**Kick-off: palletizing robot arm for battery plants**

Our customers are integrators who equip battery plants. Their crews still move prismatic cells from pallets to the line by hand. They want to order one floor-standing industrial robot arm for palletizing, complete with pedestal and cell gripper. We expect to sell 1,500 sets a year.

**The arm**
- It carries 210 kg, with the centre of mass up to 300 mm in front of the tool face, at a reach of 2.7 m.
- It serves pallets all round, so it must turn through at least a full circle.
- The three large movements reach 100°/s and those of the wrist 150°/s.
- Integrators also use the arm for other jobs, with tools held at any angle. The tool face is ISO 9409-1-125-6-M10.

**The cells**
- A cell measures 174 × 72 mm in plan and weighs 5.4 kg.
- Cells stand 110 mm apart along a column, broad side to broad side. Columns are 202 mm apart.
- Take four at a time from above without touching the neighbours. Set them on the conveyor in one row, end to end, with gaps of 200 mm at most.
- If air or power fails, no cell may drop and the arm must stay where it is.

**The site**
- The arm's foot stands 500 mm above the floor. The footprint stays within 1.3 × 1.3 m.
- The complete set weighs less than 1,700 kg, which is what the usual plant truck lifts.
- Supply is 400 V three-phase and air at 6 bar. Protection is IP65. The control cabinet is a separate project.

**Cost**
Aim for a factory cost of 45,000 dollars a set. Service stock counts too: keep the number of different expensive bought units low.

Processes and suppliers are open. Please come back with a layout, the drive sizing and a list of what still has to be tested.

The designer's answer:

## What the load does to the joints

The reach and the load's offset set everything. With the arm stretched out, the load's centre lies 2.89 m from the shoulder axis: 210 × 9.81 × 2.89 = 6.0 kN m. The arm's own weight adds about 4.6 kN m by estimate, so the shoulder must hold 10.6 kN m. At the wrist the load stands 215 + 300 mm from the tilt axis and asks 1.06 kN m.

## Layout and the options that lose

| Question | Option | At the brief's limits | Result |
|---|---|---|---|
| Layout | Gantry | 2.7 m all round needs a frame 5.4 m wide | breaks the footprint |
| | Four-axis linkage arm | keeps the tool level | can't hold tools at any angle |
| | Six axes in series | one column, any angle | taken |
| Shoulder | Motor alone | 10.6 kN m; the main drive gives 5.2 | needs a motor and reducer twice as large |
| | Counterweight | 7.3 kN m at 0.8 m is 930 kg | set weighs 2.4 t |
| | Gas-loaded oil cylinder | about 40 kg | taken |
| Wrist motors | At the hand | two of 11 kg, moved 1.5 m outward, add 0.32 kN m at the elbow | loses |
| | Behind the elbow | two long shafts | taken |

The links are 1,150 and 1,220 mm long, with the shoulder 330 mm in front of the turning axis. At the shoulder's lower limit of 5° above level, the reach is 330 + 1,150 cos 5° + √(1,220² + 115²) = 2,701 mm.

## Lifting help at the shoulder

The cylinder has a 56 mm bore and a 32 mm rod, so oil presses on 1,659 mm². It starts at 176 bar with the link arm upright. Leaning out pushes 0.42 L into two accumulators, and 176 × 2.23 / 1.81 gives 217 bar. That is 36 kN on a lever of 204 mm, or 7.3 kN m. The motor keeps 3.3 kN m.

This is where the cost aim decides: with the cylinder, one motor type serves A1, A2 and A3. A second type serves A4 and A5, and a third A6.

## Six drives

Rated torque is motor × gears × 0.85, capped by the reducer. Peak is 2.5 times that.

| Axis | Needs at rest, kN m | Rated, kN m | Speed, °/s | Motor, rpm (limit) |
|---|---|---|---|---|
| A1 turn | none | 4.6 | 120 | 4,170 (4,500) |
| A2 shoulder | 3.3 stretched out with the cylinder; about 5.2 in the worst folded poses | 5.2 | 110 | 4,330 (4,500) |
| A3 elbow | 3.6 from the load, about 1 from the arm | 5.3 | 112 | 4,500 (4,500) |
| A4 roll | 1.06 from the load, a little from the hand | 1.2 | 179 | 3,530 (4,000) |
| A5 tilt | 1.06 from the load, a little from the hand | 1.3 | 172 | 3,730 (4,000) |
| A6 tool | 0.6 with the load 0.29 m off axis | 0.6 | 219 | 3,690 (4,000) |

A1 turns about 3,200 kg m² at full reach, of which the load is 210 × 3.2². Its peak of 11.5 kN m reaches full speed in 0.6 s.

All reducers are bought cycloidal units whose own bearings carry the joint; on A5 a ball bearing also supports the other side of the fork. The A2 and A3 motors plug straight into theirs, so both seats are ground in line and both pilots have only 0.04 mm of play. Every motor has a brake that closes without current.

**Full circle.** A fixed stop would take its own width out of the turn. A1's stop is therefore a loose finger that swings 25° each way before it meets a buffer, which allows ±185°.

**Link arm.** Peak motor torque and cylinder together put 20 kN m into it. At its narrowest place, two walls of 128 × 13 mm, 198 mm apart, carry this at about 60 MPa, with the side walls ignored. Even the soft iron grade 400-18 yields only at 250 MPa, and endures about 120 at a notch.

**Wrist.** The A4 and A5 motors drive shafts 25 mm thick and 749 mm long, which would whirl near 5,200 rpm. The A6 motor sits on the back of the wrist, inside the forearm. Fourteen M10 screws hold the hand to the A5 reducer by friction: 14 × 40 kN × 55 mm × 0.15 = 4.6 kN m, against a peak of 3.25.

## Four cells, three places apart

The beam lies along a column, where the cells stand crosswise to it. On the conveyor they must lie end to end, so each head turns 90° on a pneumatic swivel.

Head spacing has to be a multiple of 110 mm. An open head is 222 mm long over its finger screws, so 220 makes them collide. At 440 the gaps would be 266 mm. The choice is 330, with gaps of 156.

Between columns there are 28 mm. An open finger uses 20: 6 of travel, a 4 mm pad and a 10 mm plate. That leaves 8 to the neighbour. Acetal strips beside each finger pass the cell with 1 mm to spare on each side, and their bevelled ends lead it in.

A spring closes each jaw with 320 N and air only opens it. Two pads at a friction of 0.5 hold 320 N, six times a cell's 53 N.

## Pieces and processes

At 1,500 sets a year, patterns and core boxes pay for themselves. Dies of this size don't.

| Pieces | Material | Process | What it asks of the shape |
|---|---|---|---|
| Base, column, link arm, forearm, wrist body, neck | ductile iron | sand cast, milled | draft, cored rooms, 3 or 4 mm of stock on machined faces |
| Hand housing, gear case and cover, converter box, gripper spacer | aluminium A356 | sand cast, machined | draft, and stock on machined faces |
| Pedestal | steel S235 | cut, rolled, welded | top plate machined after welding |
| Shafts, tool flange, piston rod | steel 42CrMo4 | turned; running surfaces hard or ground | ramps where seals pass |
| Cylinder parts, sleeves, gauge parts | mainly steel C45 | mostly turned or cut from plate | lead-ins for O-rings |
| Brackets, lids, holders | steel S235 | laser-cut, some bent | one thickness each |
| Gripper beam, fingers | aluminium 6061-T6 | laser-cut, drilled | flat plate, 12 and 10 mm |
| Rails, head posts | aluminium 6063-T6 | sawn extrusion | constant section |
| Gripper covers, sensor bracket | aluminium 5052-H32 | laser-cut, one bent | 2 to 6 mm sheet |
| Pads; cell guides | rubber NBR; acetal | die-cut; sawn | flat strip |

Motors, reducers, gears, bearings, seals, accumulators, swivels, gripper units and valves are bought.

## Cables and hoses

The motor cables rise through the hollow A1 reducer as loose cores in braid, which take the turn as twist. Those of A3 to A6 follow the link arm in a conduit. The tool's cable and air hose form a separate pack that plugs in at the link arm and is changed whole. A spring collar with 100 mm of travel takes up its slack.

## Assembly and service

1. Weld and anchor the pedestal, then set base and column on it as one unit.
2. Fit the A1 and A2 motors and the A2 reducer, then link arm and forearm.
3. Build the wrist on a bench and bolt it on with twenty long screws. Push in the two shafts and their motors from behind.
4. Pin the cylinder without pressure, then fill and charge it.
5. Fit gripper, harness and covers, and find zero with a probe on six gauge cartridges.

The A6 motor's leads have plugs at both ends, so the wrist comes off without cutting cable.

## Check against the brief

| Target | Verdict |
|---|---|
| 210 kg, centre 300 mm out, at 2.7 m | reach met, 2,701 mm; drives met there by calculation, A4 closest with 1.06 of 1.2 kN m, which leaves 0.14 for the hand, enough for 66 kg as far out as the flange; A2 has nothing in reserve in the folded poses named below; the tilting load on the reducers' bearings is to be tested |
| Full circle | met: 370° |
| 100 and 150°/s | met: lowest are 110 and 172; A3's motor has no speed in reserve, and lifting the full load stretched out at 100°/s asks 4.6 × 1.75 / 0.85 = 9.5 kW of its 8.2, so the motors' heat over a working cycle must still be worked out |
| Tools at any angle, ISO face | met by the joints and the flange; the hose pack's slack at the ends of the wrist's travel is to be tested |
| Four cells, neighbours untouched | met for cells in place: 8 mm clear; lead-in of displaced cells to be tested |
| Gaps of 200 mm at most | met: 156 |
| Failure of air or power | cells held six times over by calculation; brakes to be tested |
| Foot at 500 mm, 1.3 m footprint | met: 500, and 1,120 mm across |
| Under 1,700 kg | met as drawn: 1,517 kg, partly estimated; A3's larger reducer makes it 1,541, so the set must be weighed with its heavier castings and stops |
| 400 V, 6 bar | met: the motors are 400 V types, and the jaws open at 5 bar |
| IP65 | to be tested; the hollow of A1 stays open and drains, so its sockets are potted; the milled face for the converter box's glands ends 22 mm below the rim, since at full height it would leave the lid's gasket only 4 of its 7 mm |
| 45,000 dollars | not costed, so not shown: castings, bought units and assembly have to be priced first; few different units: missed, as three motor types serve six axes, but each axis has its own reducer. Before release A3 must take A2's type: 26 × 236 × 0.85 = 5.2 kN m for the 4.6 it needs, at the price of 24 kg and larger castings at the elbow, which must hold it further out, clear of A5's shaft and motor |

Weak spots that stay open:
- With the elbow folded far back, the hoses bend on about 54 and 64 mm where 106 is usual. Their loops must be lengthened or guided until they keep 106; up to then, programs shouldn't stay there.
- With the arm empty and folded, the cylinder overbalances it by about 5.2 kN m, all that the A2 drive is rated for. By estimate it is about as much with the link arm leaning fully back and a full load held forward. The cylinder's charge must come down by a tenth: that takes about 0.7 kN m off the first pose and 0.5 off the second, and A2 then holds 4.0 of its 5.2 stretched out.
- The link arm's hubs and the forearm's bracket pads are heavy sections. The first castings must be tested for voids there.

One more I count as missed: the end stops take a slow overrun, but nothing shows that they halt a fast one, after which pin and buffer are renewed; A1 alone brings ½ × 3,200 × 2.09² = 7.0 kJ. Before release, finger, pins and buffers, and the castings around them if need be, must be strengthened and tested to stop the arm at full speed and load, even if they bend. The model doesn't have these changes yet: it still shows the stops, hose loops and cylinder charge as they are, and A3 with its own reducer type and the smaller elbow castings.

design.py (build123d, millimetres) builds the pieces and their assembly, and ends with product, the parts list, where each made piece names the folder of its shop programs. Its other words: bodies: what moves as one, the first standing still; joins: how the copies of a body hold; joints: a tree, each at 0 in the pose drawn; stops: copies that meet at the end of a range; loops: pins that close a linkage; couples: gears, screws, belts and cables; followers: pushed along until they touch; springs: their two ends; order: each copy with the way it comes from, and how far; show: about six seconds of the product at work; stands: false if it is held, hung or bolted down; mounted: what a wall, door or bench holds; pushed: stays until it is moved on; yearly: how many are made in a year; spec: the ratings, loads, sizes and flows of such a product; drives: what moves each axis; tools: tool points with their payload; harnesses: wires and cables with their ends, holds and runs, cut to length. Part 1 of 7:

FILE: design.py
"""Six-axis robot, 210 kg at 2.7 m, on its pedestal, with a gripper for four prismatic cells."""
import math
from collections import namedtuple
from functools import cache

from build123d import *


# ---------------------------------------------------------------- work planes and machined features
# Each link has its frame on its joint: the arm reaches toward -x, and the motors look toward -y.


def up(z, x=0, y=0): return Plane((x, y, z), (1, 0, 0), (0, 0, 1))
def down(z, x=0, y=0): return Plane((x, y, z), (1, 0, 0), (0, 0, -1))
def near(y, x=0, z=0): return Plane((x, y, z), (1, 0, 0), (0, -1, 0))
def far(y, x=0, z=0): return Plane((x, y, z), (1, 0, 0), (0, 1, 0))
def rear(x, y=0, z=0): return Plane((x, y, z), (0, 1, 0), (1, 0, 0))
def front(x, y=0, z=0): return Plane((x, y, z), (0, 1, 0), (-1, 0, 0))


def polar(r, angle, centre=(0, 0)):
    return centre[0] + r * math.cos(math.radians(angle)), centre[1] + r * math.sin(math.radians(angle))


def circle_of(count, r, start=0):
    return tuple(polar(r, start + 360 * k / count) for k in range(count))


def corners(u, v):
    return (u, v), (-u, v), (-u, -v), (u, -v)


def both_ways(*distances):
    return tuple(sorted(side * d for d in distances for side in (-1, 1)))


def stepped(steps, bore_d=0, lead=0.5, mouth=0):
    """The profile of a shaft or hub, with a lead-in at both ends."""
    profile, z = [], 0
    for d, length in steps:
        profile += [(d / 2, z), (d / 2, z + length)]
        z += length
    first, last = profile[0][0], profile[-1][0]
    inside = [(bore_d / 2 + mouth, z), (bore_d / 2, z - mouth), (bore_d / 2, mouth), (bore_d / 2 + mouth, 0)]
    return [inside[3], (first - lead, 0), (first, lead), *profile[1:-1], (last, z - lead), (last - lead, z), *inside[:3 if mouth else 1]]


def eased(profile, corner, rise, run):
    """Turns a square shoulder (radius, height) into a ramp, over which a seal is pushed; run points along the seal's track."""
    k = min(range(len(profile)), key=lambda n: math.dist(profile[n], corner))
    r, z = profile[k]
    return profile[:k] + [(r - rise, z), (r, z + run)][::1 if run > 0 else -1] + profile[k + 1:]


def tip_d(gear):
    return gear.module * (gear.teeth + 2)


def length_of(steps):
    return sum(length for _, length in steps)


CENTRE = ((0, 0),)
PITCH = {3: 0.5, 4: 0.7, 5: 0.8, 6: 1, 8: 1.25, 10: 1.5, 12: 1.75, 16: 2, 20: 2.5, 24: 3}
DRILL_POINT, NOTCH_POINT, LEAD_IN, SEAL_LEAD, SEAL_RAMP = 140, 118, 0.5, 1.2, 14
# A feature's plane looks toward the tool.
Facing = namedtuple("Facing", "plane d inner stock points", defaults=(0, 5, CENTRE))  # a round or ring face
Pad = namedtuple("Pad", "plane length width stock", defaults=(5,))  # an oblong face, corners R25
Seat = namedtuple("Seat", "plane d depth rough chamfer ground", defaults=(LEAD_IN, False))  # a bore, opened from a rough hole; ground: to H7
Spigot = namedtuple("Spigot", "plane d depth outer")  # a round boss, cleared out to "outer"
Groove = namedtuple("Groove", "plane d width")  # in a bore, for a circlip
Undercut = namedtuple("Undercut", "plane d width bore")  # a shallow groove that an O-ring passes; it ramps out to the bore toward the tool
Mouth = namedtuple("Mouth", "plane d size")  # a lead-in on a bore that is there
Drilled = namedtuple("Drilled", "plane points d depth head sink", defaults=(0, 0))  # through; head, sink: counterbore
Tapped = namedtuple("Tapped", "plane points d depth pitch deeper", defaults=(0, 0))  # deeper: a passage behind the thread
Reamed = namedtuple("Reamed", "plane points d depth deeper", defaults=(1.5,))  # deeper: how far the drill goes on
Notch = namedtuple("Notch", "plane points d depth", defaults=(CENTRE, 8, 0.2))  # the cone of a drill's point
KeySeat = namedtuple("KeySeat", "plane length width depth")

# ---------------------------------------------------------------- axes and pose
PEDESTAL_H = 500
SHOULDER = (-330, 645)  # A2, from A1 and the base face
LINK_L = 1150
ELBOW_OFFSET = 115
FOREARM_L = 1220
HAND_L = 215
POSE = {"A1": 105, "A2": -49, "A3": 96, "A4": 20, "A5": -48.5, "A6": -13.5}
RANGE = {"A1": (-185, 185), "A2": (-140, -5), "A3": (-120, 168), "A4": (-350, 350), "A5": (-122.5, 122.5), "A6": (-350, 350)}

STOCK = 4  # on machined faces of iron castings
LIGHT_STOCK = 3  # on the wrist's castings
SHRINK_FIT = 0.03
BEARING_FIT = 0.012  # k5 seats
SLIP, WIDE_SLIP = 0.04, 0.16  # comes off a spigot
TIGHT = 0.02  # comes off the seat of an outer ring

# ---------------------------------------------------------------- mastering
# The probe screws onto a cartridge and presses its feeler on the next link, which passes under it; the deepest point of the notch there is the axis' mark.
MASTER = {"A1": 65, "A2": -100, "A3": 100, "A4": 0, "A5": 0, "A6": 0}
GAUGE_FOOT, FEELER_REST, GAUGE_GAP = 10, 13, 15  # from the cartridge's shoulder to its end, to the feeler's tip at rest, and to the notched face
CARTRIDGE = [(10, GAUGE_FOOT - 1.5), (8.6, 1.5), (16, 12), (10.6, 1.5), (12, 6.5)]
CARTRIDGE_L, GAUGE_PITCH, FEELER_D, FEELER_GUIDE, FEELER_ROOM, FEELER_SPRING_L = length_of(CARTRIDGE), 1, 4, 12, 7, 13
CARTRIDGE_PROFILE = stepped(CARTRIDGE, lead=0.7)[1:-1] + [(FEELER_ROOM / 2, CARTRIDGE_L), (FEELER_ROOM / 2, FEELER_GUIDE), (FEELER_D / 2, FEELER_GUIDE), (FEELER_D / 2, 0)]
FEELER_CLIP_T = 0.6
FEELER = [(FEELER_D - SLIP, FEELER_REST - GAUGE_FOOT - FEELER_CLIP_T), (3.2, 1), (FEELER_D - SLIP, FEELER_GUIDE + FEELER_SPRING_L + FEELER_CLIP_T - 1), (FEELER_ROOM - 0.1, 4)]
FEELER_PROFILE = [(0, 0), (0.3, 0), (FEELER[0][0] / 2, 1), *stepped(FEELER, lead=0.3)[3:]]
CAP_H, CAP_DEPTH = 11, 8.5
HOLDER_T, HOLDER_W, HOLDER_REACH, HOLDER_BOLTS = 6, 30, 33, ((0, 9), (0, -9))  # of the wrist's cartridges; calibration measures where each one stands


def gauge_thread(plane, depth=GAUGE_FOOT):
    return Tapped(plane, CENTRE, CARTRIDGE[0][0], depth + 2, GAUGE_PITCH)


# ---------------------------------------------------------------- bought drives
Motor = namedtuple("Motor", "side length flange pilot bolts screw spline shaft cap")
Gear = namedtuple("Gear", "module teeth")
MAIN_SPLINE, WRIST_SPLINE, HAND_SPLINE = Gear(1.5, 20), Gear(1, 17), Gear(1, 15)
MAIN_MOTOR = Motor(170, 300, 15, 130, corners(70, 70), 12, MAIN_SPLINE, 60, 132)
WRIST_MOTOR = Motor(120, 205, 12, 80, corners(46, 46), 8, WRIST_SPLINE, 36, 100)
HAND_MOTOR = Motor(100, 190, 10, 60, corners(40, 40), 6, HAND_SPLINE, 20, 84)
SOCKET_RISE, SOCKET_REACH = 22, 26

# z runs from the case's mounting face toward the output; back: the case's spigot; out: the carrier's face
Reducer = namedtuple("Reducer", "flange thick body back length carrier out bore cranks case_bolts case_screw out_bolts out_screw")
A1_REDUCER = Reducer(470, 18, 400, 95, 18, 330, 24, 120, 112, circle_of(18, 218, 17), 12, circle_of(12, 138, 15), 16)
A2_REDUCER = Reducer(400, 22, 304, 22, 100, 250, 110, 48, 68, circle_of(24, 184, 7.5), 12, circle_of(18, 104, 10), 16)
A3_REDUCER = Reducer(340, 20, 270, 7, 95, 220, 105, 48, 62, circle_of(24, 156, 7.5), 10, circle_of(12, 90, 15), 16)
A4_CASE_BOLTS, A4_OUT_BOLTS = circle_of(20, 103, 9), circle_of(20, 62, 9)
A4_KEEPERS = ((0, 103), (0, -103))  # they keep the wrist shut while it is off the arm
A5_CASE_BOLTS = circle_of(20, 78, 9)[3:17]  # the neck takes the place of the rest
# 14 screws at 40 kN hold 4600 N m by friction in the A5 joint, and 12 at 31 kN hold 2800 N m in that of A6
A5_OUT_BOLTS, A5_DOWELS, A5_OUT_D = circle_of(14, 55), ((36, 0), (-36, 0)), 132
A6_CASE_BOLTS, A6_OUT_BOLTS, A6_OUT_D = circle_of(12, 71, 15), circle_of(12, 50, 15), 114
WASHER = (10.5, 20, 2)  # ISO 7089 M10, 300 HV, under each M10 head that bears on aluminium

BEARINGS = {"6202": (15, 35, 11), "6204": (20, 47, 14), "6208": (40, 80, 18), "6007": (35, 62, 14), "61914": (70, 100, 16), "GE40": (40, 62, 28)}
A1_PINION, A1_WHEEL = Gear(2.5, 24), Gear(2.5, 100)
WRIST_PINION, WRIST_WHEEL, SIDE_GEAR = Gear(2, 18), Gear(2, 52), Gear(2, 54)
# The spur gears run at 7 to 21 m/s. Like the mitre gears they come from a gear maker, case-hardened and with flanks ground to ISO 1328 grade 5.
BACKLASH, SPLINE_PLAY = 0.05, 0.02  # comes off each gear's teeth; goes onto the gaps of a splined bore
Mitre = namedtuple("Mitre", "module teeth face bore start end hub")
A5_MITRE, A6_MITRE = Mitre(2.5, 28, 12, 35, 34, 56, 50), Mitre(2, 22, 8, 15, 16, 34, 30)
NECK_MITRE = A5_MITRE._replace(end=74)  # its longer hub also holds the centre shaft's bearing
Key = namedtuple("Key", "width height length sunk room")  # DIN 6885 A
SMALL_KEY, SIDE_KEY, HUB_KEY, WHEEL_KEY = Key(5, 5, 14, 3, 2.3), Key(6, 6, 20, 3.5, 2.8), Key(10, 8, 18, 5, 3.3), Key(10, 8, 40, 5, 3.3)
# Every keyed hub is also shrunk on. The hollow input of the A4 reducer is too thin for the 18 mm key of its diameter.
KEY_FOR = {15: SMALL_KEY, 19: SIDE_KEY, 35: HUB_KEY, 36: WHEEL_KEY, 60: HUB_KEY}
REDUCTION = {"A1": 50, "A2": 236, "A3": 241, "A4": 41, "A5": 45, "A6": 101}
A1_MOTOR_X = A1_PINION.module * (A1_PINION.teeth + A1_WHEEL.teeth) / 2
SHAFT_Y = WRIST_PINION.module * (WRIST_PINION.teeth + WRIST_WHEEL.teeth) / 2
CROSS_X = -SIDE_GEAR.module * SIDE_GEAR.teeth  # the front cross shaft, from A5

ECCENTRIC, O_RING_UNDER = 1.5, 5
FACE_GROOVE, FACE_RING, NECK_RING, LARGE_RING = 2.4, 105, 140, 179  # depth for a 3 mm cord, and the bores of three O-rings
GASKET_T, GASKET_SET = 1.5, 1.2  # free and squeezed
PINION_SEAL, TAIL_SEAL, CENTRE_SEAL, FORK_SEAL = (20, 52, 7), (35, 58, 10), (18, 30, 7), (70, 100, 10)  # DIN 3760
ROTOR_THREAD = Tapped(up(MAIN_MOTOR.shaft), CENTRE, 10, 22)
CAP_HEADS = {3: (5.5, 2.5), 4: (7, 3), 5: (8.5, 4), 6: (10, 5), 8: (13, 6), 10: (16, 8), 12: (18, 10), 16: (24, 14)}  # ISO 4762
BULKHEAD_THREAD = 11
POWER_CUTOUT, POWER_BOLTS, POWER_BACK = (35, 112), corners(16, 65), 24  # heavy-duty connector, size 24B
POWER_LEVER, POWER_PEG, POWER_WIDTH = [(32, 8), (46, 8), (78, 30), (78, 38), (70, 38), (48, 24), (42, 40), (32, 40)], (38, 14), 57  # its two locking levers, and the width over their pegs
FRAME_EARTH = down(-POWER_BACK - 5, 0, 46)  # terminal of the frame, whose contact makes first
ROUND_SOCKET, AIR_FITTING, CABLE_GLAND = (20, 27, 24, 22), (20, 24, 18, 20, 6), (12, 15, 14, 19, 5.4)  # thread, hexagon, body, height, bore
FEED_THROUGH = (25, 28, 24, 22)  # an M23 socket at each side of the wall
HOSE_D, CLAMP_H, CLAMP_W, CLAMP_L, CLAMP_PLATE_T = 52.5, 33, 30, 86, 3
CLAMP_BOLTS = ((0, 33), (0, -33))  # DIN 3015 clamp, group 6
SADDLE_T, SADDLE_BOLTS = 3, ((0, 38), (0, -38))  # a low saddle holds the conduit under the counterbalance
RING_CLAMP_D, RING_CLAMP_H, RING_CLAMP_THREADS = 84, 46, Tapped(down(0), ((0, 18), (0, -18)), 6, 10)  # outside, and from its foot to its axis
MOTOR_SIDE_THREADS = [Tapped(face, CENTRE, 5, 12) for face in (rear(MAIN_MOTOR.side / 2, 20, -149), far(MAIN_MOTOR.side / 2, 30, -119))]  # for cable holders
BUFFER_BORE, BUFFER_D, BUFFER_H = 32, 50, 40
# The controller's limits brake the arm. The end stops take a slow overrun; nothing shows yet that they halt a fast one, after which pin and buffer are renewed.
# Before release they must be strengthened, and tested at full speed and load.
STOP_SEAT = (30, 40, 0)
STOP_PIN = [(STOP_SEAT[0] + SHRINK_FIT, STOP_SEAT[1] - 1), (BUFFER_BORE - 0.1, BUFFER_H + 0.5), (40, 4.5)]  # 620 MPa under the peak torque of A2

# ---------------------------------------------------------------- pedestal
FLOOR_FLANGE_D, FLOOR_FLANGE_BORE, FLOOR_FLANGE_T = 1120, 780, 25
ANCHORS, ANCHOR_HOLE, ANCHOR_H = circle_of(12, 505), 26, 130
# The anchor rods are drawn from the floor up; the 170 of each that is set in resin belongs to the foundation
DRUM_D, DRUM_T = 894, 12
TOP_PLATE_D, TOP_PLATE_BORE, TOP_PLATE_T = 914, 420, 32
DRUM_H = PEDESTAL_H - FLOOR_FLANGE_T - TOP_PLATE_T
BASE_BOLTS = corners(185, 335) + corners(285, 235)
BASE_PINS, BASE_PIN = ((0, 350), (0, -350)), (20, 40)
DIAMOND_LAND, DIAMOND_WAIST = 3, 16  # the round pin locates the base; the second is flat-sided and only clocks it
TOP_PLATE_CUTS = {
    "top face": Facing(up(TOP_PLATE_T), TOP_PLATE_D + 10, TOP_PLATE_BORE - 10, 3),
    "base threads": Tapped(up(TOP_PLATE_T), BASE_BOLTS, 24, 39),
    "pin holes": Reamed(up(TOP_PLATE_T), BASE_PINS, BASE_PIN[0], 22)}

# ---------------------------------------------------------------- base
FOOT = [(330, 255), (215, 377), (-215, 377), (-330, 255), (-330, -255), (-215, -377), (215, -377), (330, -255)]
FOOT_T, FOOT_SEAT = 42, 36
BASE_TOP, BASE_CEILING = 232, 202
BELL = [(0, 30), (322, 30), (320, 52, 8), (238, 78, 70), (199, 130, 120), (194, BASE_TOP + 3 + STOCK), (0, BASE_TOP + 3 + STOCK)]
BELL_ROOM = [(0, -40), (288, -40), (288, 36, 10), (222, 62, 70), (178, 122, 120), (174, BASE_CEILING - STOCK, 8), (54, BASE_CEILING - STOCK), (54, 270), (0, 270)]
HOUSING_X, HOUSING_W, HOUSING_H = 430, 236, 215  # connector housing
PANEL = rear(HOUSING_X, 0, 112)
PANEL_SIZE, PANEL_T, PANEL_WINDOW = (220, 190), 4, (176, 146)
PANEL_BOLTS = corners(100, 85) + ((0, 85), (0, -85))
PANEL_PORTS = {"column power": (-62, 0), "arm power": (8, 0), "data": (68, 46), "tool": (68, 0), "air": (68, -46)}
PANEL_STUD, STUD_FLANGE_T, PANEL_NUT_H, LUG_T = down(0, -27, 0), 0.8, 5.2, 1  # the earth stud is welded on, and masked against the coat
PORT_HOLES = {"data": 20.5, "tool": 20.5, "air": 20.5}
POWER_PORTS = [PANEL_PORTS["column power"], PANEL_PORTS["arm power"]]
PANEL_CUTS = {"socket threads": Tapped(up(PANEL_T), tuple((x + u, y + v) for x, y in POWER_PORTS for u, v in POWER_BOLTS), 4, PANEL_T + 2)}
STOP_PAD, STOP_PIVOT, STOP_FINGER_L, STOP_FINGER_T, STOP_SWING = 240, 378, 138, 40, 25  # trailing stop of A1
STOP_FINGER = [(28, 31, 26), (-94, 23, 10), (-108, 12, 20), (-STOP_FINGER_L, 8, 5)]  # one half: hub, shoulder for the buffer, neck, and nose for the dog
A1_BUFFERS = [up(STOP_PAD, 320, y) for y in (80.6, -80.6)]
# The dog's steep flank takes the finger off one buffer, and its tip lays it on the other at 187 degrees
A1_DOG = [(-222, 24), (-270, 9, 4), (-270, -9, 4), (-222, -24)]
SUMP_Z, SUMP_OUTLET, A1_DRAIN = BASE_TOP - 3, 74, near(-193, 0, 216)  # the oil leaves through the waist
TUNNEL_TOP = PANEL.origin.Z + PANEL_WINDOW[1] / 2
EARTH_STUD, EARTH_WASHER_T, EARTH_NUT_H = up(STOP_PAD, 380, 60), 1, 6.8  # the pad is left bare for it
EARTH_BAR, EARTH_PITCH = (140, 16, 12), 9
EARTH_WAYS = [-22 - EARTH_PITCH * k for k in range(12)]  # from the stud
RELIEF_SEAT = Plane((228, -17, TUNNEL_TOP + 1), (0, 1, 0), (0, 0, -1))  # of the blade to which both bundles are strapped
RELIEF, RELIEF_W, RELIEF_T, RELIEF_DROP = [(-17, 1.5), (17, 1.5), (17, 146)], 60, 3, 124
RELIEF_BOLTS, RELIEF_STRAPS = ((-4, 18), (-4, -18)), (18, 11)
RELIEF_HOLES = [(up(RELIEF_T), 6.6, RELIEF_BOLTS), (rear(RELIEF[1][0] + RELIEF_T / 2, 0, RELIEF_DROP), 9, corners(*RELIEF_STRAPS))]
A1_GAUGE_R, A1_POST_ANGLE, A1_GAUGE_Z = 285, 21, 310
POST_SEAT = up(HOUSING_H - 1, *polar(A1_GAUGE_R, A1_POST_ANGLE))
GAUGE_POST = [(12 + SHRINK_FIT, 15), (20, A1_GAUGE_Z - GAUGE_GAP - POST_SEAT.origin.Z)]
GAUGE_POST_CUTS = {"notch": Notch(up(length_of(GAUGE_POST)))}
TUBE_D, TUBE_BORE, TUBE_L, TUBE_SEAL = 115, 106, 222, (140, 12)
BASE_COVER_AT, BASE_COVER_D, BASE_COVER_BOLTS, BASE_COVER_DRAINS = down(8), 570, circle_of(6, 302, 30), circle_of(6, 260) + CENTRE  # it hangs by six ears, sunk in the foot
BASE_CUTS = {
    "foot": Facing(down(0), 920, 560),
    "cover seats": Facing(BASE_COVER_AT, 40, 0, BASE_COVER_AT.origin.Z + 1, BASE_COVER_BOLTS),
    "cover threads": Tapped(BASE_COVER_AT, BASE_COVER_BOLTS, 5, 11),
    "ceiling": Facing(down(BASE_CEILING), 320, 200),
    "bolt holes": Drilled(down(0), BASE_BOLTS, 26, FOOT_T + 2),
    "pin holes": Reamed(down(0), BASE_PINS, 20.05, 26),
    "relief seat": Facing(RELIEF_SEAT, 74, 0, 3),
    "relief threads": Tapped(RELIEF_SEAT, RELIEF_BOLTS, 6, 12),
    "top face": Facing(up(BASE_TOP + 3), 400, 100),
    "carrier seat": Seat(up(BASE_TOP + 3), A1_REDUCER.carrier, 3, 108),
    "oil sump": Seat(up(BASE_TOP), 170, BASE_TOP - SUMP_Z, 108, chamfer=0),
    "tube seat": Seat(up(SUMP_Z), TUBE_D, 24, 108),
    "sump outlet": Drilled(up(SUMP_Z, 0, -SUMP_OUTLET), CENTRE, 16, 20),
    "carrier holes": Drilled(up(BASE_TOP), A1_REDUCER.out_bolts, 17.5, BASE_TOP - BASE_CEILING),
    "bolt seats": Facing(up(FOOT_SEAT), 56, 0, 8, BASE_BOLTS),
    "stop pad": Pad(up(STOP_PAD, 355), 190, 270),
    "stop pivot": Seat(up(STOP_PAD, STOP_PIVOT), *STOP_SEAT),
    "far buffer seat": Seat(A1_BUFFERS[0], *STOP_SEAT),
    "near buffer seat": Seat(A1_BUFFERS[1], *STOP_SEAT),
    "earth hole": Drilled(EARTH_STUD, CENTRE, 8.5, STOP_PAD - TUNNEL_TOP),
    "post seat": Facing(POST_SEAT, 22, 0, 3),
    "post hole": Reamed(POST_SEAT, CENTRE, 12, 16),
    "drain seat": Facing(A1_DRAIN, 22),
    "drain": Tapped(A1_DRAIN, CENTRE, 14, 14, 1.5, -A1_DRAIN.origin.Y - SUMP_OUTLET),
    "panel face": Pad(rear(HOUSING_X, 0, 118), 280, 280, 7),
    "panel threads": Tapped(PANEL, PANEL_BOLTS, 6, 14)}
CABLE_TUBE, TUBE_LEAD_INS = [(TUBE_D + 0.08, TUBE_L)], (1.5, 2)
STOP_FINGER_CUTS = {"pivot bore": Seat(up(STOP_FINGER_T), BUFFER_BORE, STOP_FINGER_T + 1, 0)}
# A plastic bushing keeps the turning bundles off the tube's rim
BUSHING = [(TUBE_BORE / 2 + r, z, *edge) for r, z, *edge in ((-2, -24), (-0.5, -24), (0.03, -22), (0.03, 0), (6, 0), (6, 7, 2), (-2, 7, 5))]

# ---------------------------------------------------------------- rotating column
RING_Z, DECK_Z, A1_MOTOR_Z = 256, 422, 436
COLUMN_RING = [(0, RING_Z - STOCK), (235, RING_Z - STOCK), (235, 366, 25), (224, 394, 40), (196, DECK_Z - 3, 40), (0, DECK_Z + 1)]
GEAR_CHAMBER = [(0, 215), (196, 215), (196, 372, 20), (172, 403, 15), (64, 403), (64, 450), (0, 450)]
POD_R, POD_FAR, COLUMN_WALL = 201, 100, 16
POD_PLAN = [(-580, -48), (-330, -168), (-150, -208), (0, -203), (230, -122)]  # the near wall at deck height
POD_LEAN = 0.11
POD_FLARE = [(226, 358), (640, 543)]
RECESS_R, RECESS_LOBE, RECESS_LOBE_R = 152, (-192, 552), 50
PIVOT = (480, 585)  # of the counterbalance
OUTRIGGER = [(-95, 662), (525, 644), (548, 590), (515, 530), (150, 418), (-95, 400)]
OUTRIGGER_FAR = 122
OUTRIGGER_SIDE = [(-45, -181, 662), (150, -152, 425), (385, -160, 648)]  # three points of each facet
OUTRIGGER_NOSE = [(385, -160, 648), (428, -139, 504), (548, -20, 590)]
WINDOW = [(392, 624, 10), (530, 616, 26), (492, 548, 30), (444, 526, 10)]
WELL = [(318, -138, 30), (318, 102, 30), (-26, 102, 60), (-152, 20, 40), (-152, -58, 40), (-66, -138, 60)]  # one opening over the A1 motor and the harness
COLUMN_BOSSES = tuple((-48 + u, 503 + v) for u, v in corners(55, 48))
COLUMN_BOSS_Y = -216
A1_NOTCH, A2_NOTCH, A3_NOTCH = (205, 28, 22, 36), (172, 24, 20, 22), (146, 20, 18, 20)  # floor radius, width, land, height
A2_MOTOR_Y, BALANCE_Y = 44, 195
A2_BUFFER_R, A2_LUG_ANGLES = 245, (27, 188)
BOX_AT = up(660, 418, -30)
COLUMN_CLAMP = Plane((-8, 150, 425), (0, 1, 0), (0, 0, 1))
SUPPLY_CLAMP = Plane((340, 0, 458), (0, 1, 0), (0, 0, -1))  # under the outrigger, free for a hose of the site's own
TIE_FOOT = up(436, -104, -20)
A1_GAUGE = up(A1_GAUGE_Z, *polar(A1_GAUGE_R, A1_POST_ANGLE + MASTER["A1"]))
ARM_GAUGE_Y, A2_GAUGE, A3_GAUGE = 151, (226, 20), (195, 244)  # radius and angle of the link arm's two cartridges
A2_MARK = far(ARM_GAUGE_Y - GAUGE_GAP, *polar(A2_GAUGE[0], A2_GAUGE[1] + MASTER["A2"], SHOULDER))
PIN_D, PIN_L, PIN_SLEEVE_D, PIN_SHORT = 40, 110, 50, 0.5  # the pin ends short, so that its plate clamps the bearing
PIN_END_Y = BALANCE_Y + BEARINGS["GE40"][2] / 2 - PIN_L
COLUMN_CUTS = {
    "ring face": Facing(down(RING_Z), 580, 380),
    "A1 reducer seat": Seat(down(RING_Z), A1_REDUCER.body, A1_REDUCER.back + 2, 392, SEAL_LEAD),
    "ring threads": Tapped(down(RING_Z), tuple((u, -v) for u, v in A1_REDUCER.case_bolts), 12, 26),
    "A1 motor face": Pad(up(A1_MOTOR_Z, A1_MOTOR_X), 180, 180),
    "A1 motor seat": Seat(up(A1_MOTOR_Z, A1_MOTOR_X), MAIN_MOTOR.pilot, 10, 72, SEAL_LEAD),
    "seal face": Facing(up(DECK_Z + 3), 160, 0, 16),
    "seal seat": Seat(up(DECK_Z + 3), TUBE_SEAL[0], TUBE_SEAL[1], 128),
    "A1 motor threads": Tapped(up(A1_MOTOR_Z, A1_MOTOR_X), MAIN_MOTOR.bolts, 12, 19),
    "tie bracket face": Facing(TIE_FOOT, 70),
    "tie bracket threads": Tapped(TIE_FOOT, ((0, 12), (0, -12)), 6, 12),
    "A1 filler face": Facing(up(428, -20, -112), 40),
    "A1 filler": Tapped(up(428, -20, -112), CENTRE, 18, 29, 1.5),
    "clamp face": Pad(COLUMN_CLAMP, 52, 120),
    "clamp threads": Tapped(COLUMN_CLAMP, SADDLE_BOLTS, 6, 12),
    "supply clamp threads": Tapped(SUPPLY_CLAMP, CLAMP_BOLTS, 6, 14),
    "box face": Pad(BOX_AT, 130, 150),
    "box threads": Tapped(BOX_AT, corners(32, 40), 6, 14),
    "cartridge seat": Facing(A1_GAUGE, 22, 0, 3),
    "cartridge thread": gauge_thread(A1_GAUGE),
    "A2 notch": Notch(A2_MARK),
    "A2 face": Facing(far(POD_FAR, *SHOULDER), 412, 280, 24),
    "A2 reducer seat": Seat(far(POD_FAR, *SHOULDER), A2_REDUCER.body, A2_REDUCER.back + 1, 296, SEAL_LEAD, ground=True),
    "A2 motor seat": Seat(far(A2_MOTOR_Y + 32, *SHOULDER), MAIN_MOTOR.pilot, 37, 122, chamfer=0, ground=True),
    "A2 threads": Tapped(far(POD_FAR, *SHOULDER), A2_REDUCER.case_bolts, 12, 24),
    "pivot face": Facing(far(BALANCE_Y - BEARINGS["GE40"][2] / 2, *PIVOT), 70),
    "pivot bore": Seat(far(BALANCE_Y - BEARINGS["GE40"][2] / 2, *PIVOT), PIN_D, 93, 0),
    "A2 motor face": Facing(near(A2_MOTOR_Y, *SHOULDER), 290, 110),
    "A2 motor mouth": Mouth(near(A2_MOTOR_Y, *SHOULDER), MAIN_MOTOR.pilot, SEAL_LEAD),
    "A2 motor threads": Tapped(near(A2_MOTOR_Y, *SHOULDER), MAIN_MOTOR.bolts, 12, 19),
    "A2 oil ports": Tapped(near(A2_MOTOR_Y, *SHOULDER), ((0, 115), (0, -115)), 18, 34, 1.5),
    "pivot back": Facing(near(PIN_END_Y, *PIVOT), 50),
    "boss faces": Facing(near(COLUMN_BOSS_Y), 44, 0, 5, COLUMN_BOSSES),
    "boss threads": Tapped(near(COLUMN_BOSS_Y), COLUMN_BOSSES, 12, 15)}
A1_PINION_FACE, A1_PINION_L, A1_PINION_HUB = 24, 40, 48
A1_PINION_BLANK = stepped([(A1_PINION_HUB, A1_PINION_L - A1_PINION_FACE), (tip_d(A1_PINION), A1_PINION_FACE)])
A1_WHEEL_Z = RING_Z - A1_MOTOR_Z + MAIN_MOTOR.shaft + 2 - A1_PINION_FACE
TIE_BRACKET = [(-16, 1.5), (58, 1.5), (58, 112)]
TIE_BRACKET_W, TIE_BRACKET_T, TIE_Z = 44, 3, 96
TIE_MOUNT_H, TIE_MOUNT_FOOT = 9, 3
TIE_BRACKET_HOLES = [(up(TIE_BRACKET_T), 6.6, COLUMN_CUTS["tie bracket threads"].points), (rear(59.5, 0, TIE_Z), 7, ((-11, 0), (11, 0)))]

# ---------------------------------------------------------------- resolver converter box
BOX_L, BOX_W, BOX_H, BOX_WALL, BOX_FLOOR, LID_T = 140, 190, 82, 6, 6, 5
LID_BOLTS = corners(60, 85)
# The lid is screwed down hard on four spacers, and squeezes a gasket of closed-cell EPDM foam by a third. At 0.1 MPa it arches less than 0.1
LID_GASKET_T, LID_SPACER = 3, (5.3, 8, 2)
BOARD_SIZE, BOARD_T, BOARD_X, BOARD_Z = (70, 150), 1.6, 22, 22
BOARD_HOLES = ((28, 58), (28, -58), (-10, 69), (-10, -69), (-10, 0))
GLANDS = tuple((21 * k, 26) for k in range(-3, 4))
BOX_PORTS = ((-22, 42), (24, 38))  # the socket of the mastering probe, and a vent
BOX_CUTS = {
    "underside": Pad(down(0), BOX_L + 30, BOX_W + 30),
    "fixing holes": Drilled(down(0), COLUMN_CUTS["box threads"].points, 6.6, BOX_FLOOR + 3),
    "rim": Pad(up(BOX_H), BOX_L + 30, BOX_W + 30),
    "screw seats": Facing(up(BOX_FLOOR), 16, 0, 3, COLUMN_CUTS["box threads"].points),
    "board seats": Facing(up(BOARD_Z, BOARD_X), 16, 0, 4, BOARD_HOLES),
    "board threads": Tapped(up(BOARD_Z, BOARD_X), BOARD_HOLES, 3, 8),
    "lid threads": Tapped(up(BOX_H), LID_BOLTS, 5, 12),
    "gland face": Pad(front(-BOX_L / 2 + 2, 0, 20), BOX_W + 44, 80, 6),  # it ends below the rim, which keeps its full width for the gasket
    "gland threads": Tapped(front(-BOX_L / 2 + 2), tuple((u, -v) for u, v in GLANDS), 12, 11, 1.5),
    "port seats": Facing(near(-BOX_W / 2 + 2), 26, 0, 3, BOX_PORTS),
    "port threads": Tapped(near(-BOX_W / 2 + 2), BOX_PORTS, 16, 10, 1.5)}

# ---------------------------------------------------------------- link arm
LINK_NEAR, LINK_PARTING, LINK_WEB, LINK_WALL = 140, 250, (210, 238), 13
# x; y of the ridge, of the facets' edge and of the far face; z of the front, the ridge and the back
LINK_ROWS = [(-20, 148, 168, 330, -176, 0, 176), (-160, 145, 180, 330, -150, -5, 150), (-300, 142, 186, 326, -130, -8, 130),
             (-480, 142, 186, 320, -108, 0, 123), (-650, 142, 186, 314, -92, 12, 129), (-820, 142, 186, 308, -84, 22, 145),
             (-970, 145, 180, 303, -106, 15, 159), (-1130, 148, 168, 298, -152, 0, 158)]
Hub = namedtuple("Hub", "x r far recess reducer")
LINK_FOOT, LINK_HEAD = Hub(0, 196, 340, 168, A2_REDUCER), Hub(-LINK_L, 172, 308, 144, A3_REDUCER)
COVER_T = 2
LEVER_R, LEVER_ANGLE, CLEVIS_R, CLEVIS_GAP, CLEVIS_FLOOR = 215, 95, 56, 62, 169
ROD_EYE = polar(LEVER_R, LEVER_ANGLE)
CLEVIS_TOP = LINK_PARTING + 9
LINK_GAUGES = [far(ARM_GAUGE_Y, *polar(*gauge, (hub.x, 0))) for gauge, hub in ((A2_GAUGE, LINK_FOOT), (A3_GAUGE, LINK_HEAD))]
LINK_PADS = [(far(334, -290), 104), (far(318, -760, 26), 196), (far(324, -490, 58), 88)]  # with their widths
LINK_CLAMPS = [LINK_PADS[0][0], far(318, -760, -19), far(318, -760, 71)]  # the last one holds the tool's hose
INTERFACE_AT, INTERFACE_BOLTS = LINK_PADS[2][0], ((-6, 24), (-6, -24))  # where the tool's hose is plugged in
INTERFACE, INTERFACE_W, INTERFACE_T = [(-18, 1.5), (18, 1.5), (18, 66)], 72, 3
INTERFACE_FACE, INTERFACE_SOCKETS = front(INTERFACE[1][0] - INTERFACE_T / 2, 0, 42), ((-18, 0), (18, 0))
INTERFACE_HOLES = [(up(INTERFACE_T), 6.6, INTERFACE_BOLTS), (INTERFACE_FACE, 20.5, INTERFACE_SOCKETS)]
LINK_EARTH = far(334, -228, 80)
LINK_CUTS = {}
for end, hub in (("foot", LINK_FOOT), ("head", LINK_HEAD)):
    LINK_CUTS |= {
        f"{end} floor": Facing(near(LINK_WEB[0] - 4, hub.x), hub.reducer.body, 0),
        f"{end} carrier seat": Seat(near(LINK_WEB[0] - 4, hub.x), hub.reducer.carrier, 4, 0),
        f"{end} carrier holes": Drilled(near(LINK_WEB[0], hub.x), hub.reducer.out_bolts, 17.5, LINK_WEB[1] - LINK_WEB[0] + STOCK),
        f"{end} rim": Facing(far(hub.far, hub.x), 2 * hub.r + 4, 2 * hub.recess - 20),
        f"{end} web": Facing(far(LINK_WEB[1], hub.x), hub.reducer.carrier, 0),
        f"{end} oil port": Tapped(far(LINK_WEB[1], hub.x), CENTRE, 18, 32, 1.5),
        f"{end} cover threads": Tapped(far(hub.far, hub.x), circle_of(6, hub.recess + 12, 30), 6, 14)}
LINK_CUTS |= {
    "clevis near face": Facing(near(LINK_NEAR, *ROD_EYE), 70),
    "pin bore": Seat(near(LINK_NEAR, *ROD_EYE), PIN_SLEEVE_D, CLEVIS_TOP - LINK_NEAR + 2, 0),
    "buffer face": Facing(near(LINK_NEAR - 4, -A2_BUFFER_R), 70),
    "buffer seat": Seat(near(LINK_NEAR - 4, -A2_BUFFER_R), *STOP_SEAT),
    "earth face": Facing(LINK_EARTH, 30),
    "earth thread": Tapped(LINK_EARTH, CENTRE, 6, 12),
    "clevis far face": Facing(far(LINK_NEAR + PIN_L, *ROD_EYE), 60, 0, 95),
    "interface threads": Tapped(INTERFACE_AT, INTERFACE_BOLTS, 6, 12)}
LINK_CUTS |= {f"pad {k}": Pad(seat, 70, width + 26) for k, (seat, width) in enumerate(LINK_PADS, 1)}
LINK_CUTS |= {f"clamp threads {k}": Tapped(seat, CLAMP_BOLTS, 6, 14) for k, seat in enumerate(LINK_CLAMPS, 1)}
for axis, seat in zip(("A2", "A3"), LINK_GAUGES):
    LINK_CUTS |= {f"{axis} cartridge seat": Facing(seat, 22, 0, 3), f"{axis} cartridge thread": gauge_thread(seat)}

# ---------------------------------------------------------------- counterbalance; z runs from the rear pivot to the rod eye
EYE_NECK, STUD_L, FINE_PITCH = 80, 29, 2
EYE_RING_W = 22  # the outer ring of a GE40
CYLINDER_EYE, ROD_EYE_SIZE = (62, 44, 44), (42, 40, 24)  # radius, width, half of the neck
BARREL_Z, BARREL_L, BARREL_D, BORE_D, BARREL_NECK, CAP_THREAD, ROD_D = 88, 344, 85, 56, 80, 60, 32
ROD_L, PISTON_L = 381, STUD_L
MANIFOLD_T, SPOT_DEPTH = 48, 2
MANIFOLD_SEAT = BARREL_L - MANIFOLD_T - 0.3  # the gland closes on the barrel, not on the manifold
MANIFOLD_Z = BARREL_Z + MANIFOLD_SEAT
ACCUMULATOR_R, ACCUMULATOR_D, ACCUMULATOR_L = 106, 122, 200  # one lies over the barrel
STRAP_T, STRAP_W, STRAP_Z = 2, 20, (288, 264)  # the double clamps that hold them to the barrel
MANIFOLD_BACK, MANIFOLD_REACH = 54, 66
MANIFOLD = [(-MANIFOLD_BACK, MANIFOLD_BACK, 40), (-MANIFOLD_BACK, -MANIFOLD_REACH, 8), (MANIFOLD_REACH, -MANIFOLD_REACH, 20), (MANIFOLD_REACH, MANIFOLD_BACK, 36)]
# A ring groove in the barrel feeds the oil ways at any angle: the manifold is turned true to the rear eye, and two set screws then clamp it
OIL_Z, OIL_RING, SET_SCREW_Z, SET_SCREW = 28, (72, 10), 5, (6, 16)
UNDERCUT_D, UNDERCUT_W = BARREL_NECK + 1.6, 9.5  # every cross-hole opens into an undercut, clear of the 81 mm O-rings
PORT_SEAT_D, PORT_SEAT_DEPTH = 26, 4  # spot faces for the bonded seals, deeper than the torch's bevel
PORT_R, PORT_PITCH = MANIFOLD_REACH - PORT_SEAT_DEPTH, 32
ELBOW_PORTS = [near(-PORT_R, 0, OIL_Z), rear(PORT_R, 0, OIL_Z)]
GAUGE_PORT, DISC_PORT, FILL_PORT = near(-PORT_R, -PORT_PITCH, OIL_Z), near(-PORT_R, PORT_PITCH, OIL_Z), rear(PORT_R, -PORT_PITCH, OIL_Z)
ELBOW_THREAD = Tapped(near(-20, 0, ACCUMULATOR_R - PORT_R), CENTRE, 18, 14, 1.5, 22)  # takes the accumulator
SET_SCREWS = [front(-MANIFOLD_BACK, 0, SET_SCREW_Z), far(MANIFOLD_BACK, 0, SET_SCREW_Z)]
MANIFOLD_CUTS = {
    "shoulder face": Facing(down(0), BARREL_D + 3, 0, SPOT_DEPTH),
    "barrel seat": Seat(down(0), BARREL_NECK, MANIFOLD_T + 1, 0, chamfer=0),
    "oil undercut, rear half": Undercut(down(OIL_Z - UNDERCUT_W / 2), UNDERCUT_D, 9, BARREL_NECK),
    "oil undercut, front half": Undercut(up(OIL_Z + UNDERCUT_W / 2), UNDERCUT_D, 9, BARREL_NECK),
    "set screw undercut": Undercut(up(SET_SCREW_Z + 3.5), UNDERCUT_D, 9, BARREL_NECK),
    **{f"set screw thread {k}": Tapped(seat, CENTRE, *SET_SCREW) for k, seat in enumerate(SET_SCREWS, 1)}}
for name, port in (("disc", DISC_PORT), ("gauge", GAUGE_PORT), ("fill", FILL_PORT)):
    MANIFOLD_CUTS |= {f"{name} seat": Facing(port, PORT_SEAT_D, 0, PORT_SEAT_DEPTH + 2), f"{name} port": Tapped(port, CENTRE, 10, 12, 1, 46)}
for name, port in zip(("upper", "side"), ELBOW_PORTS):
    MANIFOLD_CUTS |= {f"{name} elbow seat": Facing(port, PORT_SEAT_D, 0, PORT_SEAT_DEPTH + 2), f"{name} elbow port": Tapped(port, CENTRE, 14, 12, 1.5),
                      f"{name} oil way": Drilled(port, CENTRE, 8, PORT_R - BARREL_NECK / 2)}
PORT_Z = MANIFOLD_SEAT + OIL_Z
BARREL_LAND, BARREL_GROOVE = (BARREL_NECK - SLIP, 4), (BARREL_NECK - O_RING_UNDER, 4)
BARREL = stepped([(BARREL_D, MANIFOLD_SEAT), (2 * (MANIFOLD_BACK - SET_SCREW[1]), 9), (BARREL_NECK - SLIP, 6), BARREL_GROOVE, BARREL_LAND, OIL_RING, BARREL_LAND,
                  BARREL_GROOVE, (BARREL_NECK - SLIP, 7.3)], lead=1)[1:-1]
PLUG_NECK, STUD_NECK = CAP_THREAD - 3, 21  # thread reliefs; O-rings lie in those of gland and piston
GLAND_SEAT_R, STUD_SEAT_R = (PLUG_NECK + O_RING_UNDER) / 2, (STUD_NECK + O_RING_UNDER) / 2
RING_LEAD, RING_DEPTH = (0.55, 1.6), 2.5  # a lead-in of 19 degrees, ISO 3601-2, and the O-ring's place behind the mouth
BARREL_INSIDE = [(GLAND_SEAT_R + RING_LEAD[0], 0), (GLAND_SEAT_R, RING_LEAD[1]), (GLAND_SEAT_R, 4), (CAP_THREAD / 2, 4), (CAP_THREAD / 2, 13),
                 (CAP_THREAD / 2 + 0.5, 13), (CAP_THREAD / 2 + 0.5, 17), (BORE_D / 2, 17)]
# The piston's seal passes the ports in a bore as wide as the thread's core, and is closed by a 15 degree cone
BARREL_MOUTH, BARREL_CONE = CAP_THREAD - 1.08 * FINE_PITCH, (PORT_Z - 8, PORT_Z - 4.6)
BARREL_INSIDE += [(BORE_D / 2, BARREL_CONE[0]), (BARREL_MOUTH / 2, BARREL_CONE[1]), (BARREL_MOUTH / 2, BARREL_L - 17), *[(r, BARREL_L - z) for r, z in BARREL_INSIDE[-2::-1]]]
BARREL_CUTS = {"upper port": Drilled(near(-OIL_RING[0] / 2, 0, PORT_Z), CENTRE, 6, 9), "side port": Drilled(rear(OIL_RING[0] / 2, 0, PORT_Z), CENTRE, 6, 9),
               "vent": Tapped(far(BARREL_D / 2, 0, 20), CENTRE, 5, 7, deeper=16)}
STUD = [(24, STUD_L - 4), (STUD_NECK, 4)]
PLUG_L, GLAND_FLANGE = 16, 12
CYLINDER_CAP = stepped([*STUD, (BARREL_D, BARREL_Z - EYE_NECK), (PLUG_NECK, 4), (CAP_THREAD, PLUG_L - 4)], lead=1.5)
GLAND = stepped([(CAP_THREAD, PLUG_L - 4), (PLUG_NECK, 4), (90, GLAND_FLANGE), (39, 8)], lead=1.5)[1:-1]
# Piston and gland run on guide bands, and never touch bore or rod; each has a lipped seal that opens toward the oil
BAND_W, BAND_T, CUP_H, CUP_GROOVE, SEAL_GAP = 10, 1.5, 6, 7, 0.2
PISTON_CUP, ROD_CUP = (46, BORE_D), (ROD_D, 40)

PISTON_BAND_Z, PISTON_CUP_Z, GLAND_BAND_Z, GLAND_CUP_Z = 3, 17, 3, 17


def seal_grooves(land, band, band_z, cup, cup_z):
    return [corner for r, z, width in ((band, band_z, BAND_W), (cup, cup_z, CUP_GROOVE)) for corner in ((land, z), (r, z), (r, z + width), (land, z + width))]


GLAND_LAND, PISTON_LAND = ROD_D / 2 + SEAL_GAP, BORE_D / 2 - SEAL_GAP
GLAND_INSIDE = [(GLAND_LAND, 0), *seal_grooves(GLAND_LAND, ROD_D / 2 + BAND_T, GLAND_BAND_Z, ROD_CUP[1] / 2, GLAND_CUP_Z), (GLAND_LAND, PLUG_L + GLAND_FLANGE + 8)]
GLAND_CUTS = {"spanner holes": Drilled(up(PLUG_L + GLAND_FLANGE), circle_of(2, 36), 6, 5)}
PISTON = [(PISTON_LAND - 1, 0), (PISTON_LAND, 1), *seal_grooves(PISTON_LAND, BORE_D / 2 - BAND_T - SLIP, PISTON_BAND_Z, PISTON_CUP[0] / 2, PISTON_CUP_Z),
          (PISTON_LAND, PISTON_L - 1), (PISTON_LAND - 1, PISTON_L)]
PISTON += [(STUD_SEAT_R + RING_LEAD[0], PISTON_L), (STUD_SEAT_R, PISTON_L - RING_LEAD[1]), (STUD_SEAT_R, PISTON_L - 4), (12, PISTON_L - 4), (12, 0)]
PISTON_CUTS = {"spanner holes": Drilled(down(0), circle_of(2, 20), 6, 5)}
ROD_RAMP = 3
PISTON_ROD = eased(stepped([*STUD, (ROD_D - 0.06, ROD_L), *STUD[::-1]], lead=1.5), (ROD_D / 2, STUD_L + ROD_L), 1, -ROD_RAMP)
PIVOT_PIN = [(PIN_D - SLIP / 2, PIN_L - PIN_SHORT), (59, 8)]  # its head lies in the eye, and keeps the cylinder from rolling on its bearing
PIVOT_PIN_CUTS = {"end thread": Tapped(down(0), CENTRE, 10, 24)}
PIN_SLEEVE_L = (PIN_L - BEARINGS["GE40"][2]) / 2
PIN_SLEEVE, PIN_SLEEVE_LEAD = [(PIN_SLEEVE_D - SLIP / 2, PIN_SLEEVE_L)], 1.5  # one at each side of the rod eye's bearing
RETAINING_PLATE_D, PIN_PLATE_D, CLEVIS_PLATE_D, RETAINING_PLATE_T = 46, 48, 58, 5
BALANCE_EYE = polar(LEVER_R, LEVER_ANGLE + POSE["A2"], SHOULDER)
BALANCE_L = math.dist(PIVOT, BALANCE_EYE)
BELLOWS_Z = BARREL_Z + BARREL_L + GLAND_FLANGE
BELLOWS_L = round(BALANCE_L - EYE_NECK - BELLOWS_Z - 0.5)
BELLOWS_FOLDS, FOLD_DEPTH, BELLOWS_WALL = (82,) * 9 + (76, 68, 60), 13, 2  # it tapers where it dips into the link arm's clevis
BELLOWS_VENTS, BELLOWS_VENT_D = 3, 4  # it breathes and drains through the underside of its first folds


def eye_cuts(width):
    outer = BEARINGS["GE40"][1]
    return {"clearance bore": Seat(up(width / 2), outer - 5, width + 1, 0, chamfer=0),
            "bearing seat": Seat(up(width / 2), outer - 2 * TIGHT, (width + EYE_RING_W) / 2, outer - 5),
            "neck face": Pad(rear(EYE_NECK), 130, 90),
            "stud thread": Tapped(rear(EYE_NECK), CENTRE, 24, STUD_L + 4, FINE_PITCH)}


# ---------------------------------------------------------------- forearm
WRIST_JOINT, MOTOR_FACE_X, FOREARM_WALL = 565, 180, 11
NOSE_X = WRIST_JOINT - FOREARM_L
# x, half width, underside, top, fullness
FOREARM_ROWS = [(NOSE_X - STOCK, 122, -7, 237, 2), (-520, 122, -7, 237, 2), (-380, 121, -6, 233, 2.05), (-240, 119, 0, 226, 2.2),
                (-100, 118, 16, 218, 2.5), (40, 123, 36, 212, 3.1), (MOTOR_FACE_X + STOCK, 137, 44, 210, 4.5)]
CUP_NEAR, CUP_FAR, CUP_R, POCKET_R, POCKET_TOP, A3_MOTOR_Y = -20, 105, 170, 138, 90, 68
BRACKET_Z, BRACKET_LEGS, BRACKET_H, BRACKET_W, BRACKET_T = 244, (-215, 65), 122, 120, 5
BRACKET_Y = -20  # it overhangs the near side, which leaves the hose room to turn beside the link arm
BRACKET_BOLTS = tuple((x, y) for x in (BRACKET_LEGS[0] - 32, BRACKET_LEGS[1] + 32) for y in (-24, 24))
ELBOW_CLAMP = rear(BRACKET_LEGS[1] + BRACKET_T / 2, -20, 62)  # for the motors' conduit
SLEEVE_SEAT = up(BRACKET_H, sum(BRACKET_LEGS) / 2, -20).rotated((0, 0, 5))  # askew: the hose comes from the far side and leaves for the near one
SLEEVE_CLAMPS = [SLEEVE_SEAT.shift_origin(SLEEVE_SEAT.from_local_coords((u, 0))) for u in (92, -92)]
# The tool's hose is held in a long collar that slides in the guide sleeve. Its spring takes up the slack as the wrist turns back
SLEEVE_D, SLEEVE_L, SLEEVE_BORE, SLEEVE_END = 74, 258, 68, 14
COLLAR_L, COLLAR_TUBE, TAKE_UP = 30, SLEEVE_L - SLEEVE_END, 100
RETURN_SPRING = (59, 64, SLEEVE_L - 2 * SLEEVE_END - COLLAR_L)
HOSE_BRACKET = [(x, z + BRACKET_T / 2) for x, z in ((BRACKET_LEGS[0] - 52, 0), (BRACKET_LEGS[0], 0), (BRACKET_LEGS[0], BRACKET_H - BRACKET_T),
                                                     (BRACKET_LEGS[1], BRACKET_H - BRACKET_T), (BRACKET_LEGS[1], 0), (BRACKET_LEGS[1] + 52, 0))]
HOSE_BRACKET_HOLES = [(up(BRACKET_T, 0, -BRACKET_Y), 11, BRACKET_BOLTS), *[(seat, 6.6, RING_CLAMP_THREADS.points) for seat in SLEEVE_CLAMPS]]
HOSE_BRACKET_CUTS = {"clamp threads": Tapped(ELBOW_CLAMP, CLAMP_BOLTS, 6, BRACKET_T + 2)}
SIDE_PORT = near(-126, -212, 80)
SIDE_PLATE, SIDE_PLATE_T, SIDE_BOLTS, SIDE_SOCKETS = (104, 84), 3, corners(43, 33), ((-18, -8), (18, -8))
A3_BUFFER = far(158, -255, 71)  # meets the link arm two degrees beyond each end of A3
A3_DRAIN = near(A3_MOTOR_Y, 0, -112)
A3_MARK = far(ARM_GAUGE_Y - GAUGE_GAP, *polar(A3_GAUGE[0], A3_GAUGE[1] - MASTER["A3"]))
TOP_BOSS, SIDE_BOSS = up(250, -475), near(-128, -300, 150)
SCOOP = Plane((-590, *polar(117.5, 222, (0, ELBOW_OFFSET))), (1, 0, 0), (0, *polar(1, 222)))
MOTOR_SEATS = [rear(MOTOR_FACE_X, y, ELBOW_OFFSET) for y in (-SHAFT_Y, SHAFT_Y)]
WRIST_DOWELS = ((0, 104), (0, -104))
FOREARM_CUTS = {
    "A3 face": Facing(far(CUP_FAR), 2 * CUP_R + 3, 250, 35),
    "A3 reducer seat": Seat(far(CUP_FAR), A3_REDUCER.body, A3_REDUCER.back + 1, 122, SEAL_LEAD, ground=True),
    "A3 motor seat": Seat(far(CUP_FAR - 8), MAIN_MOTOR.pilot, 37, 122, ground=True),
    "A3 threads": Tapped(far(CUP_FAR), A3_REDUCER.case_bolts, 10, 26),
    "buffer face": Facing(A3_BUFFER, 70),
    "buffer seat": Seat(A3_BUFFER, *STOP_SEAT),
    "A3 motor face": Pad(near(A3_MOTOR_Y), 176, 176),
    "A3 motor mouth": Mouth(near(A3_MOTOR_Y), MAIN_MOTOR.pilot, SEAL_LEAD),
    "A3 motor threads": Tapped(near(A3_MOTOR_Y), MAIN_MOTOR.bolts, 12, 19),
    "A3 drain seat": Facing(A3_DRAIN, 26),
    "A3 drain": Tapped(A3_DRAIN, CENTRE, 18, 32, 1.5),
    "side port face": Pad(SIDE_PORT, 130, 110),
    "side port threads": Tapped(SIDE_PORT, SIDE_BOLTS, 5, 10),
    "nose face": Facing(front(NOSE_X, 0, ELBOW_OFFSET), 260, 160),
    "nose threads": Tapped(front(NOSE_X, 0, ELBOW_OFFSET), A4_CASE_BOLTS, 10, 22),
    "dowel holes": Reamed(front(NOSE_X, 0, ELBOW_OFFSET), WRIST_DOWELS, 8.03, 12),
    "rear face": Pad(rear(MOTOR_FACE_X, 0, 127), 300, 190),
    "A4 motor seat": Seat(MOTOR_SEATS[0], WRIST_MOTOR.pilot, 10, 72, SEAL_LEAD),
    "A5 motor seat": Seat(MOTOR_SEATS[1], WRIST_MOTOR.pilot, 10, 72, SEAL_LEAD),
    "A4 motor threads": Tapped(MOTOR_SEATS[0], WRIST_MOTOR.bolts, 8, 15),
    "A5 motor threads": Tapped(MOTOR_SEATS[1], WRIST_MOTOR.bolts, 8, 15),
    "front pad": Pad(up(BRACKET_Z, BRACKET_BOLTS[0][0]), 70, 120),
    "rear pad": Pad(up(BRACKET_Z, BRACKET_BOLTS[2][0]), 70, 120),
    "accessory threads": Tapped(up(BRACKET_Z), BRACKET_BOLTS, 10, 18),
    "top boss thread": Tapped(TOP_BOSS, CENTRE, 12, 12),
    "side boss thread": Tapped(SIDE_BOSS, CENTRE, 6, 12),
    "A3 notch": Notch(A3_MARK)}

# ---------------------------------------------------------------- wrist; x is measured from the wrist centre
# Body, neck and hand share one oil room
BODY_FRONT, BODY_FLOOR, BODY_BORE = 395, 512, 184
WRIST_BODY = [(0, BODY_FRONT - LIGHT_STOCK), (113, BODY_FRONT - LIGHT_STOCK), (120, 450, 200), (122, WRIST_JOINT + LIGHT_STOCK), (0, WRIST_JOINT + LIGHT_STOCK)]
TAIL_SEAL_X, CENTRE_SEAL_X = 529, 517
TAIL_SLIP, TAIL_FLOAT = 0.02, 1  # the 6208 alone locates the hollow shaft; the 6007's outer ring slides in a G7 seat, with this gap behind it
PAIR_L, SPACER_L = 40, 12  # two bearings 6204 and their spacer
A4_WHEEL_X, A5_WHEEL_X, WHEEL_FACE = 443, 465, 20
